We're going to build about twenty water electrolyzer stacks a year, fifty PEM cells in each, for plants that make their own hydrogen. I need you to design the bipolar plate, the plate between one cell and the next: about 1,000 a year. It carries the current across, feeds deionised water to one side, collects hydrogen on the other and keeps the gases apart. A cell runs at 1.9 V and 1,040 A, at 80 °C, with 1.5 l/min of water. Either side can be at 30 bar, and we prove stacks at 45.

The stack hardware is fixed. Plates are 450 x 300 mm with R15 corners. There are 28 rim positions, 15 mm in from the edges, nine along a long side and seven along a short one, corners counted in both. 26 take M8 class 10.9 rods in 10 mm sleeves; the middle one of each long side is a hydrogen outlet. Four water ports, 21.5 x 101 mm, sit 162 and 54.5 mm off the centre lines, inlets at one end and outlets at the other. The felt and carbon paper are 248.5 x 210 mm, centred, and want 1.5 MPa. Gaskets are flat 0.8 mm rubber in hard 0.64 mm frames. The frames aren't tooled yet, so ask if you need something in them.

Safety wants at least 0.8 mm of solid material between hydrogen and oxygen everywhere in the plate. Keep the water loss under 10 kPa a cell, contact resistance under 10 mΩ·cm² on each face at 1 MPa, and the plate under 1.1 kg, because people stack these by hand. A plate put in the wrong way must show from outside the stack. Aim for €600 each, ready to stack. We have a general metalworking shop with presses, turning, milling, sheet cutting, welding, furnaces, polishing and coating, plus regular suppliers for castings, forgings, mouldings, rubber and fasteners.

**Design reasoning**

## What the cell asks of the plate

- **Current:** 1,040 A over 248.5 x 210 mm (522 cm²) is 2 A/cm². Bulk metal carries that easily; the contact faces matter. At the permitted 10 mΩ·cm², each loses 1,040² x 0.010 / 522 = 21 W.
- **Hydrogen:** 1,040 A makes 1,040 / (2 x 96,485) = 0.0054 mol/s, about 5.3 cm³/s at 30 bar and 80 °C.
- **Pressure:** the worst case is 45 bar on one side and none on the other.
- **Clamping:** the rods must press the field, hold the proof pressure and keep the seals tight, all through the plate's thickness.

## One sheet with two different faces

Water must run lengthwise between the end ports, and hydrogen crosswise to the long sides. The faces therefore need different patterns.

| Choice | Option | Verdict |
|---|---|---|
| Construction | Pressed thin sheet | Each channel appears reversed on the other face, so the directions can't cross; the rim needs separate build-up |
| | Solid sheet, cut on both faces | Chosen |
| Material | Stainless steel | The same plate is 211 cm³ x 7.9 = 1.67 kg; it can also release metal ions into the water |
| | Graphite | Oxidises on the oxygen side |
| | Titanium grade 2 | Chosen |
| Sheet | 1.5 mm | Leaves 0.4 mm over the hydrogen outlets; safety wants 0.8 |
| | 2.5 mm | Adds 1,237 cm² x 0.05 cm x 4.51 = 279 g, making 1.23 kg |
| | 2 mm | Chosen: 0.95 kg |

Channels and seal grooves are 0.5 mm deep on both faces. That leaves a 1 mm web, and 0.9 mm at the hydrogen outlets.

## Getting water past the bubbles

A long continuous channel can be blocked by one bubble. I use 87 lines of short ribs, each with sixteen ribs of 14.2 mm and one of 5.3 mm. Alternate lines are turned end for end, which staggers the gaps. Water can step sideways round a bubble.

Ribs are 1.4 mm wide and gaps 1 mm, the smallest cutter I plan to use. Rib tops make 277 cm², or 53% of the field, and carry 78 kN / 277 cm² = 2.8 MPa.

Treated as 88 plain channels, the field loses about 3.5 kPa. At 0.3 mm deep it would lose about 14 kPa, over the limit. Two passes in series would halve the channels and double their length, again giving about 14 kPa.

Between ports and ribs, 292 round pins at each end spread the water, including behind the 8 mm bridge between ports. They are 3 mm across at 4.5 mm pitch.

## Keeping water away from hydrogen

The front has five grooves, one inside another, 1.5 mm wide at 3 mm pitch, around the whole wet area. The ridges between them bite into the flat gasket. The rim holes are 10.5 mm and leave 2.75 mm to the outer groove. At the hydrogen ducts the outer two grooves bulge outwards to take them in, and the inner three keep the water out. Without the bulges, each duct would be sealed from the air by flat rim alone, 9.75 mm wide, part of it under the hard frame, and hydrogen leaking there could catch fire.

On the back, three grooves ring each pair of water ports. Two more loops run round the plate and bulge outwards to include the hydrogen ducts.

The inner side of each port seal lies opposite the next plate's pin zone, where the gasket could sink between the pins. So I ask for a titanium strip, 27 x 210 x 0.64 mm, at each end of the anode frame, lying on the pin tops. Water passes beneath it. The gasket also needs an ear round each hydrogen duct.

## Hydrogen's way out under the seals

The back has 48 crosswise channels inside a rectangular header, all 2 mm wide. The header's ends continue the 5 mm pitch. Hydrogen then has to reach each duct beneath the gasket.

- **Open grooves:** rubber can sink in and choke them, and the next plate's seals lose their backing.
- **Holes drilled within the sheet:** only 1.5 mm remains beneath the front grooves. A 1 mm hole, 26 mm long, would leave only 0.25 mm on each side there.
- **Grooves with a flush cover:** chosen.

Three feeds per duct, each 1.5 x 0.3 mm under the cover, give 2.7 mm² in all. Hydrogen moves at 5.3 / 2.7 = 2 m/s. The cover is 0.3 mm foil. At 4.5 MPa over a 1.5 mm span, it sees 4.5 x 1.5² / (2 x 0.3²) = 56 MPa.

## Clamp load and strength

The field needs 78 kN. Proof pressure over 392 x 242 mm, with equal stress on 22,300 mm² of seals, adds 4.5 x (94,900 + 22,300) = 527 kN. I set 610 kN, or 23.5 kN a rod, about 0.77 of an M8 class 10.9 rod's proof load. The hard frames take the surplus when there is no gas.

At 45 bar the web over a 2 mm channel sees 4.5 x 2² / (2 x 1²) = 9 MPa. If the bridge alone held the outward push on both ports, its inner end, where the water recess leaves 1.5 mm of thickness, would see 4.5 x 2 x 202 / (8.3 x 1.5) = 146 MPa. Yield at 80 °C is about 225 MPa. The port corners have R1 because stress rises there.

## Making 1,000 a year

Etching would probably be quicker than milling, but neither our shop nor its regular suppliers list it. Milling needs no dies.

| Piece | Material | Process | What it asks of the shape |
|---|---|---|---|
| Bipolar plate | Titanium grade 2, 2 mm sheet | Laser-cut blank; both faces milled on a vacuum fixture, pinned through two rim holes; flattened by stress relief; electropolished; fields platinised | Rib and pin tops stay at sheet level; gaps of at least 1 mm; mostly one depth |
| Feed cover, 2 | Titanium grade 2, 0.3 mm foil | Laser-cut, tumbled, electropolished with the plate | Flat outline; ledges for welding |

Bare titanium grows an oxide that raises contact resistance, so the contact faces get platinum. The price aim limits it to the two fields. At 0.3 µm they take 1,044 cm² x 0.00003 cm x 21.4 = 0.7 g; coating both whole faces would take 1.6 g. A niobium layer goes beneath. The price also favours two scraps of foil over a full second sheet, and rim holes lasered to size.

No finished parts are bought for the plate.

## Assembly

1. Cut the blank, with its ports and rim holes in one laser setting. Pin it by the middle hole of each short side, mill the back, then the front, and flatten it.
2. Lay the covers in their seats and laser spot-weld them along both ledges under argon.
3. Break the edges, electropolish, mask and coat.
4. Stack the plates with framed gaskets, strips, felt, membrane and carbon paper. Line up the notches and tighten the rods crosswise.

The notch is in one long edge of the back, 180 mm off centre. Turned or flipped, the plate shows it somewhere else.

## Check against the brief

| Target | Verdict |
|---|---|
| Outline, rods, ports, porous layers | Met; sleeves have 0.25 mm clearance all round |
| 1.5 MPa on felt and paper | Not shown: the preload includes the 78 kN, but the layers' thicknesses must be matched to the 0.64 mm frames |
| 0.8 mm between gases | Met at nominal sizes: 0.9 mm at the thinnest place; sheet and milling tolerances and electropolishing together may take 0.1 mm. Ordinary 2 mm sheet can use that up alone, so closer sheet must be ordered and the web measured |
| Under 1.1 kg | Met: 0.95 kg |
| 1,040 A and 1.9 V | Metal section ample: about 0.02 mΩ·cm² through ribs and web, against 10 allowed at each face; cell performance to be tested |
| 30 bar, proof at 45 | To be tested; the sums above stay below yield, but the clamp needs 605 of its 610 kN, so a margin for rod scatter and settling must be worked out first |
| Water loss under 10 kPa | To be tested; estimated at 4 kPa for water without gas |
| Contact resistance | To be tested |
| 80 °C, deionised water | Titanium chosen for it; life to be tested, with hydrogen uptake, which can embrittle the back and the covers |
| Wrong way shows | Met by the notch, though it is only 2 x 0.5 mm on the edge |
| €600 | Not costed: milling and coating must be priced before release; served by masked platinum, foil covers, lasered holes and no dies |
| 1,000 a year | To be tested; milling both faces is estimated at 2.4 hours a plate, or 2,400 hours a year, so it needs a second shift or machine |

The weak spots stay open. Milling time dominates the work. The port seals depend on the frame's strips, which have yet to be agreed before the frames are tooled; their stress between pins is estimated at 126 MPa and needs testing. The pins stand only 0.5 mm from the ports' edges, so cutting and milling share a datum: the middle rim hole of each short side.

design.py (build123d, millimetres) builds the pieces and their assembly, and ends with product, the parts list, where each made piece names the folder of its shop programs. Its other words: joins: how the copies of a body hold; order: each copy with the way it comes from, and how far; stands: false if it is held, hung or bolted down; mounted: what a wall, door or bench holds; part_of: the larger machine; carries: the load of its use; yearly: how many are made in a year; spec: the ratings, loads, sizes and flows of such a product; tools: tool points with their payload.

FILE: design.py
"""Bipolar plate for a PEM water electrolyzer: water and oxygen on the front, hydrogen on the back."""
from math import radians, sin

from build123d import *
from build123d import SkipClean


# Sheet
LENGTH, WIDTH, THICK = 450, 300, 2
CORNER_R = 15
BREAK = 0.25  # rim, slot and hole edges are broken so deep as made, and drawn sharp
DEPTH = 0.5  # of channels and grooves; a web of 1 stays between the gases, 0.9 over the hydrogen feeds

# Holes (ISO 273 fine series for 10), evenly spaced round the rim. The middle one of each long side is a
# hydrogen duct; the other 26 take M8 tie rods of class 10.9 in insulating sleeves of 10
HOLE_D, HOLE_EDGE = 10.5, 15
HOLES_X, HOLES_Y = 9, 7
RING_L, RING_W = LENGTH - 2 * HOLE_EDGE, WIDTH - 2 * HOLE_EDGE
DUCT_Y = RING_W / 2

# Seal grooves: concentric loops, sized on the innermost centre line. The stack's flat gaskets, 0.8 thick, cover
# them and the lands inside them, and ring each duct with an ear. The outer two loops take in the ducts.
# Hard frames of 0.64 on the rest of the rim confine the gaskets and stop the squeeze
SEALS, SEAL_W, SEAL_PITCH = 5, 1.5, 3
SEAL_L, SEAL_B, SEAL_R = 378.5, 228.5, 2.25

# Manifold slots, two at each end with a bridge between them. All four belong to the front field:
# water comes in at one end, and leaves with the oxygen at the other
FIELD_W = 210
SLOT_X, SLOT_W = 162, 21.5
SLOT_R = 1  # a cut corner that carries the pressure is rounded
BRIDGE = 8
SLOT_L = (FIELD_W - BRIDGE) / 2
SLOT_Y = (BRIDGE + SLOT_L) / 2
MOUTH_X = SLOT_X - SLOT_W / 2

# Water field: lines of round-ended ribs, each line with one short rib, at alternate ends
GAP = 1
FIELD_L = 248.5
RIB_ROWS, ROW_PITCH = 87, 2.4
LONG_RIBS, RIB_PITCH = 16, 15.2
RIB_W, RIB_L = ROW_PITCH - GAP, RIB_PITCH - GAP
SHORT_L = FIELD_L - LONG_RIBS * RIB_PITCH

# Distribution zones: pins on a 60 degree lattice, in rows of six and five. The anode frame's titanium strip,
# 0.64 thick, lies on their tops and backs the next plate's port seals, while the water passes under it
PIN_D, PIN_PITCH = 3, 4.5
PIN_ROWS, PINS_A_ROW = 53, 6
PIN_ROW_PITCH = PIN_PITCH * sin(radians(60))
ZONE_L = (PINS_A_ROW - 1) * PIN_PITCH + PIN_D + 2 * GAP  # a gap to the ribs and to the bridge
ZONE_X = (FIELD_L + ZONE_L) / 2

# Hydrogen field on the back: channels across the plate, inside a header that runs all round
H2_CHANNELS, H2_W, H2_PITCH = 48, 2, 5
H2_L, H2_B, H2_R = (H2_CHANNELS + 1) * H2_PITCH, 205, 2
# Feeds from the header to each duct. They are tunnels under a flush cover, which backs the seals
FEEDS, FEED_W, FEED_PITCH, FEED_H = 3, 1.5, 2.5, 0.3
COVER_W, COVER_L, COVER_T, COVER_R, COVER_PLAY = 10, 26.5, 0.3, 1, 0.1
COVER_Y = (FIELD_W + COVER_L) / 2
SEAT_W, SEAT_L, SEAT_R = COVER_W + 2 * COVER_PLAY, COVER_L + 2 * COVER_PLAY, COVER_R + COVER_PLAY
# Seal grooves on the back lie under the front's. The inner three close round each pair of slots, and so
# shut the water off from the hydrogen; the outer two run round the plate and the ducts
PORT_SEALS, PORT_LAND = 3, 2.5
PORT_L = SEAL_L / 2 - (MOUTH_X - PORT_LAND - SEAL_W / 2)
PORT_X = (SEAL_L - PORT_L) / 2
EAR_R, EAR_FILLET = 8, 5.25
EAR_D = 2 * (EAR_R + (SEALS - PORT_SEALS - 1) * SEAL_PITCH) + SEAL_W
# Notch in the back's far edge: those of a stack line up unless a plate lies the wrong way
NOTCH_X, NOTCH_L = 180, 3

# Ratings of one cell: 2 A/cm2 over the ribbed field, which is clamped at 1.5 MPa
VOLTS, AMPS, BAR = 1.9, 1040, 30
PROOF_MPA = 1.5 * BAR / 10
FIELD_N = 1.5 * FIELD_L * FIELD_W
# The tie rods' preload also holds the proof pressure, out to the middle of the seal band, and keeps that
# stress on band, port seals and ears. With less gas pressure the hard frames take the rest, on the rim
BAND = (SEALS - 1) * SEAL_PITCH + SEAL_W
GAS_AREA = (SEAL_L + BAND) * (SEAL_B + BAND)
SEAL_AREA = 2 * BAND * (SEAL_L + SEAL_B + 2 * BAND) + 2 * PORT_SEALS * SEAL_PITCH * SEAL_B + 2 * EAR_D ** 2
PRELOAD_N = round(FIELD_N + PROOF_MPA * (GAS_AREA + SEAL_AREA), -4)


def hole_centres():
    xs = [RING_L * (i / (HOLES_X - 1) - 0.5) for i in range(HOLES_X)]
    ys = [RING_W * (j / (HOLES_Y - 1) - 0.5) for j in range(HOLES_Y)]
    half = [(x, ys[0]) for x in xs[:-1]] + [(xs[-1], y) for y in ys[:-1]]
    return half + [(-x, -y) for x, y in half]


def grooves(inside, count=1, width=SEAL_W):
    """Concentric grooves; the first one's centre line is the outline of the face inside."""
    with BuildSketch(mode=Mode.PRIVATE) as loops:
        for i in reversed(range(count)):
            add(offset(inside, i * SEAL_PITCH + width / 2, mode=Mode.PRIVATE))
            add(offset(inside, i * SEAL_PITCH - width / 2, mode=Mode.PRIVATE), mode=Mode.SUBTRACT)
    return loops.sketch


def rounded(length, breadth, radius):
    with BuildSketch(mode=Mode.PRIVATE) as face:
        RectangleRounded(length, breadth, radius)
    return face.sketch


def eared_loop():
    """Inside of the first seal groove that takes in the ducts."""
    step = PORT_SEALS * SEAL_PITCH
    with BuildSketch(mode=Mode.PRIVATE) as loop:
        RectangleRounded(SEAL_L + 2 * step, SEAL_B + 2 * step, SEAL_R + step)
        SlotCenterToCenter(2 * DUCT_Y, 2 * EAR_R, rotation=90)
        fillet(loop.vertices().sort_by_distance((0, 0, 0))[:4], EAR_FILLET)
    return loop.sketch


def rib_line():
    """One line of ribs on its strip of the web; the floor is at z = 0."""
    with BuildPart() as line:
        with BuildSketch():
            Rectangle(FIELD_L + GAP, ROW_PITCH)
        extrude(amount=-DEPTH)
        with BuildSketch():
            with Locations((-(SHORT_L + GAP) / 2, 0)), GridLocations(RIB_PITCH, 0, LONG_RIBS, 1):
                SlotOverall(RIB_L, RIB_W)
            with Locations(((FIELD_L - SHORT_L) / 2, 0)):
                SlotOverall(SHORT_L, RIB_W)
        extrude(amount=DEPTH)
    return line.part


def pin_zone():
    """The pins of one end on their strip of the web, which reaches to the slots; the floor is at z = 0."""
    with BuildPart() as zone:
        with BuildSketch():
            Rectangle(2 * (MOUTH_X - ZONE_X), RIB_ROWS * ROW_PITCH)
        extrude(amount=-DEPTH)
        with BuildSketch():
            for pins, rows in ((PINS_A_ROW, PIN_ROWS // 2 + 1), (PINS_A_ROW - 1, PIN_ROWS // 2)):
                with GridLocations(PIN_PITCH, 2 * PIN_ROW_PITCH, pins, rows):
                    Circle(PIN_D / 2)
        extrude(amount=DEPTH)
    return zone.part


def make_bipolar_plate():
    floor, back = Plane.XY.offset(THICK - DEPTH), Plane.XY
    lines = [Location((0, (i - RIB_ROWS // 2) * ROW_PITCH), 180 * i) for i in range(RIB_ROWS)]
    line, zone = rib_line(), pin_zone()
    with BuildPart() as plate:
        # Sheet with tie-rod holes, ducts and manifold slots
        with BuildSketch():
            RectangleRounded(LENGTH, WIDTH, CORNER_R)
            with Locations(hole_centres()):
                Circle(HOLE_D / 2, mode=Mode.SUBTRACT)
            with GridLocations(2 * SLOT_X, 2 * SLOT_Y, 2, 2):
                RectangleRounded(SLOT_W, SLOT_L, SLOT_R, mode=Mode.SUBTRACT)
        extrude(amount=THICK)

        # Seal grooves on the front
        with BuildSketch(floor):
            add(grooves(rounded(SEAL_L, SEAL_B, SEAL_R), PORT_SEALS))
            add(grooves(eared_loop(), SEALS - PORT_SEALS))
        extrude(amount=DEPTH, mode=Mode.SUBTRACT)

        # Seal grooves, hydrogen channels, header and notch on the back
        with BuildSketch(back):
            add(grooves(eared_loop(), SEALS - PORT_SEALS))
            with GridLocations(2 * PORT_X, 0, 2, 1):
                add(grooves(rounded(PORT_L, SEAL_B, SEAL_R), PORT_SEALS))
            add(grooves(rounded(H2_L, H2_B, H2_R), width=H2_W))
            with GridLocations(H2_PITCH, 0, H2_CHANNELS, 1):
                Rectangle(H2_W, H2_B)
            with Locations((NOTCH_X, WIDTH / 2)):
                SlotOverall(2 * NOTCH_L, H2_W, rotation=90)
        extrude(amount=DEPTH, mode=Mode.SUBTRACT)

        # Seats of the covers, and the feeds in their floors
        with BuildSketch(back), GridLocations(0, 2 * COVER_Y, 1, 2):
            RectangleRounded(SEAT_W, SEAT_L, SEAT_R)
        extrude(amount=COVER_T, mode=Mode.SUBTRACT)
        with BuildSketch(back), GridLocations(FEED_PITCH, DUCT_Y + H2_B / 2, FEEDS, 2):
            SlotCenterToCenter(DUCT_Y - H2_B / 2, FEED_W, rotation=90)
        extrude(amount=COVER_T + FEED_H, mode=Mode.SUBTRACT)

        # Water field: a recess from slot to slot, in which pins and ribs stand level with the rim
        with BuildSketch(floor):
            Rectangle(FIELD_L + 2 * ZONE_L, FIELD_W)
        extrude(amount=DEPTH, mode=Mode.SUBTRACT)
        with SkipClean(), Locations(floor):  # the floor stays in strips, one for each line and zone
            add([Pos(end * ZONE_X, 0) * zone for end in (-1, 1)] + [place * line for place in lines])
    return plate.part


def make_feed_cover():
    """Foil that roofs the feeds; one end follows the duct."""
    with BuildPart() as cover:
        with BuildSketch():
            RectangleRounded(COVER_W, COVER_L, COVER_R)
            with Locations((0, DUCT_Y - COVER_Y)):
                Circle(HOLE_D / 2, mode=Mode.SUBTRACT)
        extrude(amount=COVER_T)
    return cover.part


if __name__ == "__main__":
    cover = make_feed_cover()
    assembly = Compound(children=[
        Location((0, 0, 0)) * make_bipolar_plate(),  # Bipolar plate-1
        Location((0, COVER_Y, 0)) * cover,  # Feed cover-1
        Location((0, -COVER_Y, 0), 180) * cover,  # Feed cover-2
    ])

PLATE, COVERS = "Bipolar plate-1", ["Feed cover-1", "Feed cover-2"]
product = {
    "name": "Electrolyzer bipolar plate",
    "yearly": 1000,
    "part_of": "PEM water electrolyzer stack",
    "pieces": {
        "Bipolar plate": {"folder": "bipolar_plate", "material": "titanium grade 2", "finish": "platinum"},
        "Feed cover": {"folder": "feed_cover", "material": "titanium grade 2", "finish": "titanium"},
    },
    # Laser spot welds under argon, along both ledges of the seat and flush with the face
    "joins": [[cover, PLATE, "weld"] for cover in COVERS],
    "order": [{"put": [PLATE]}, {"put": COVERS, "from": [0, 0, -1], "travel": 5}],
    # It works clamped between two cells, which are not drawn. Their loads go straight through
    # its thickness, spread over ribs, pins, seals and rim, and don't bend it
    "stands": False, "mounted": [PLATE],
    "carries": [{"on": [PLATE], "newtons": PRELOAD_N}],
    "spec": {
        "size": [LENGTH, WIDTH, THICK], "grams": 950,
        # Volts are one cell's; the watts are lost in the plate's two contact faces
        "volts": VOLTS, "amps": AMPS, "hz": 0, "watts_lost": 41, "cooling": "process water",
        "loads": [{"on": PLATE, "newtons": PRELOAD_N, "way": [0, 0, -1], "at": [0, 0, THICK]}, {"in": PLATE, "bar": BAR}],
        "mates": [[PLATE, "sleeved M8 tie rods"], [PLATE, "flat stack gaskets in hard frames"],
                  [PLATE, "anode frame's strips on the pin tops"]],
        # It lifts off only once the stack is dead, drained and taken down to it
        "swap": {"pull": [0, 0, 1], "grip": PLATE, "live": False, "tools": True},
        # The channels are open until the next cell covers them, and hydrogen forms all over the back
        "flows": [
            *[{"of": "water", "bar": BAR, "in": [-SLOT_X, side * SLOT_Y, THICK - DEPTH / 2],
               "out": [SLOT_X, side * SLOT_Y, THICK - DEPTH / 2]} for side in (-1, 1)],
            *[{"of": "hydrogen", "bar": BAR, "in": [H2_PITCH / 2, 0, DEPTH / 2],
               "out": [0, side * DUCT_Y, THICK / 2]} for side in (-1, 1)],
        ],
    },
}
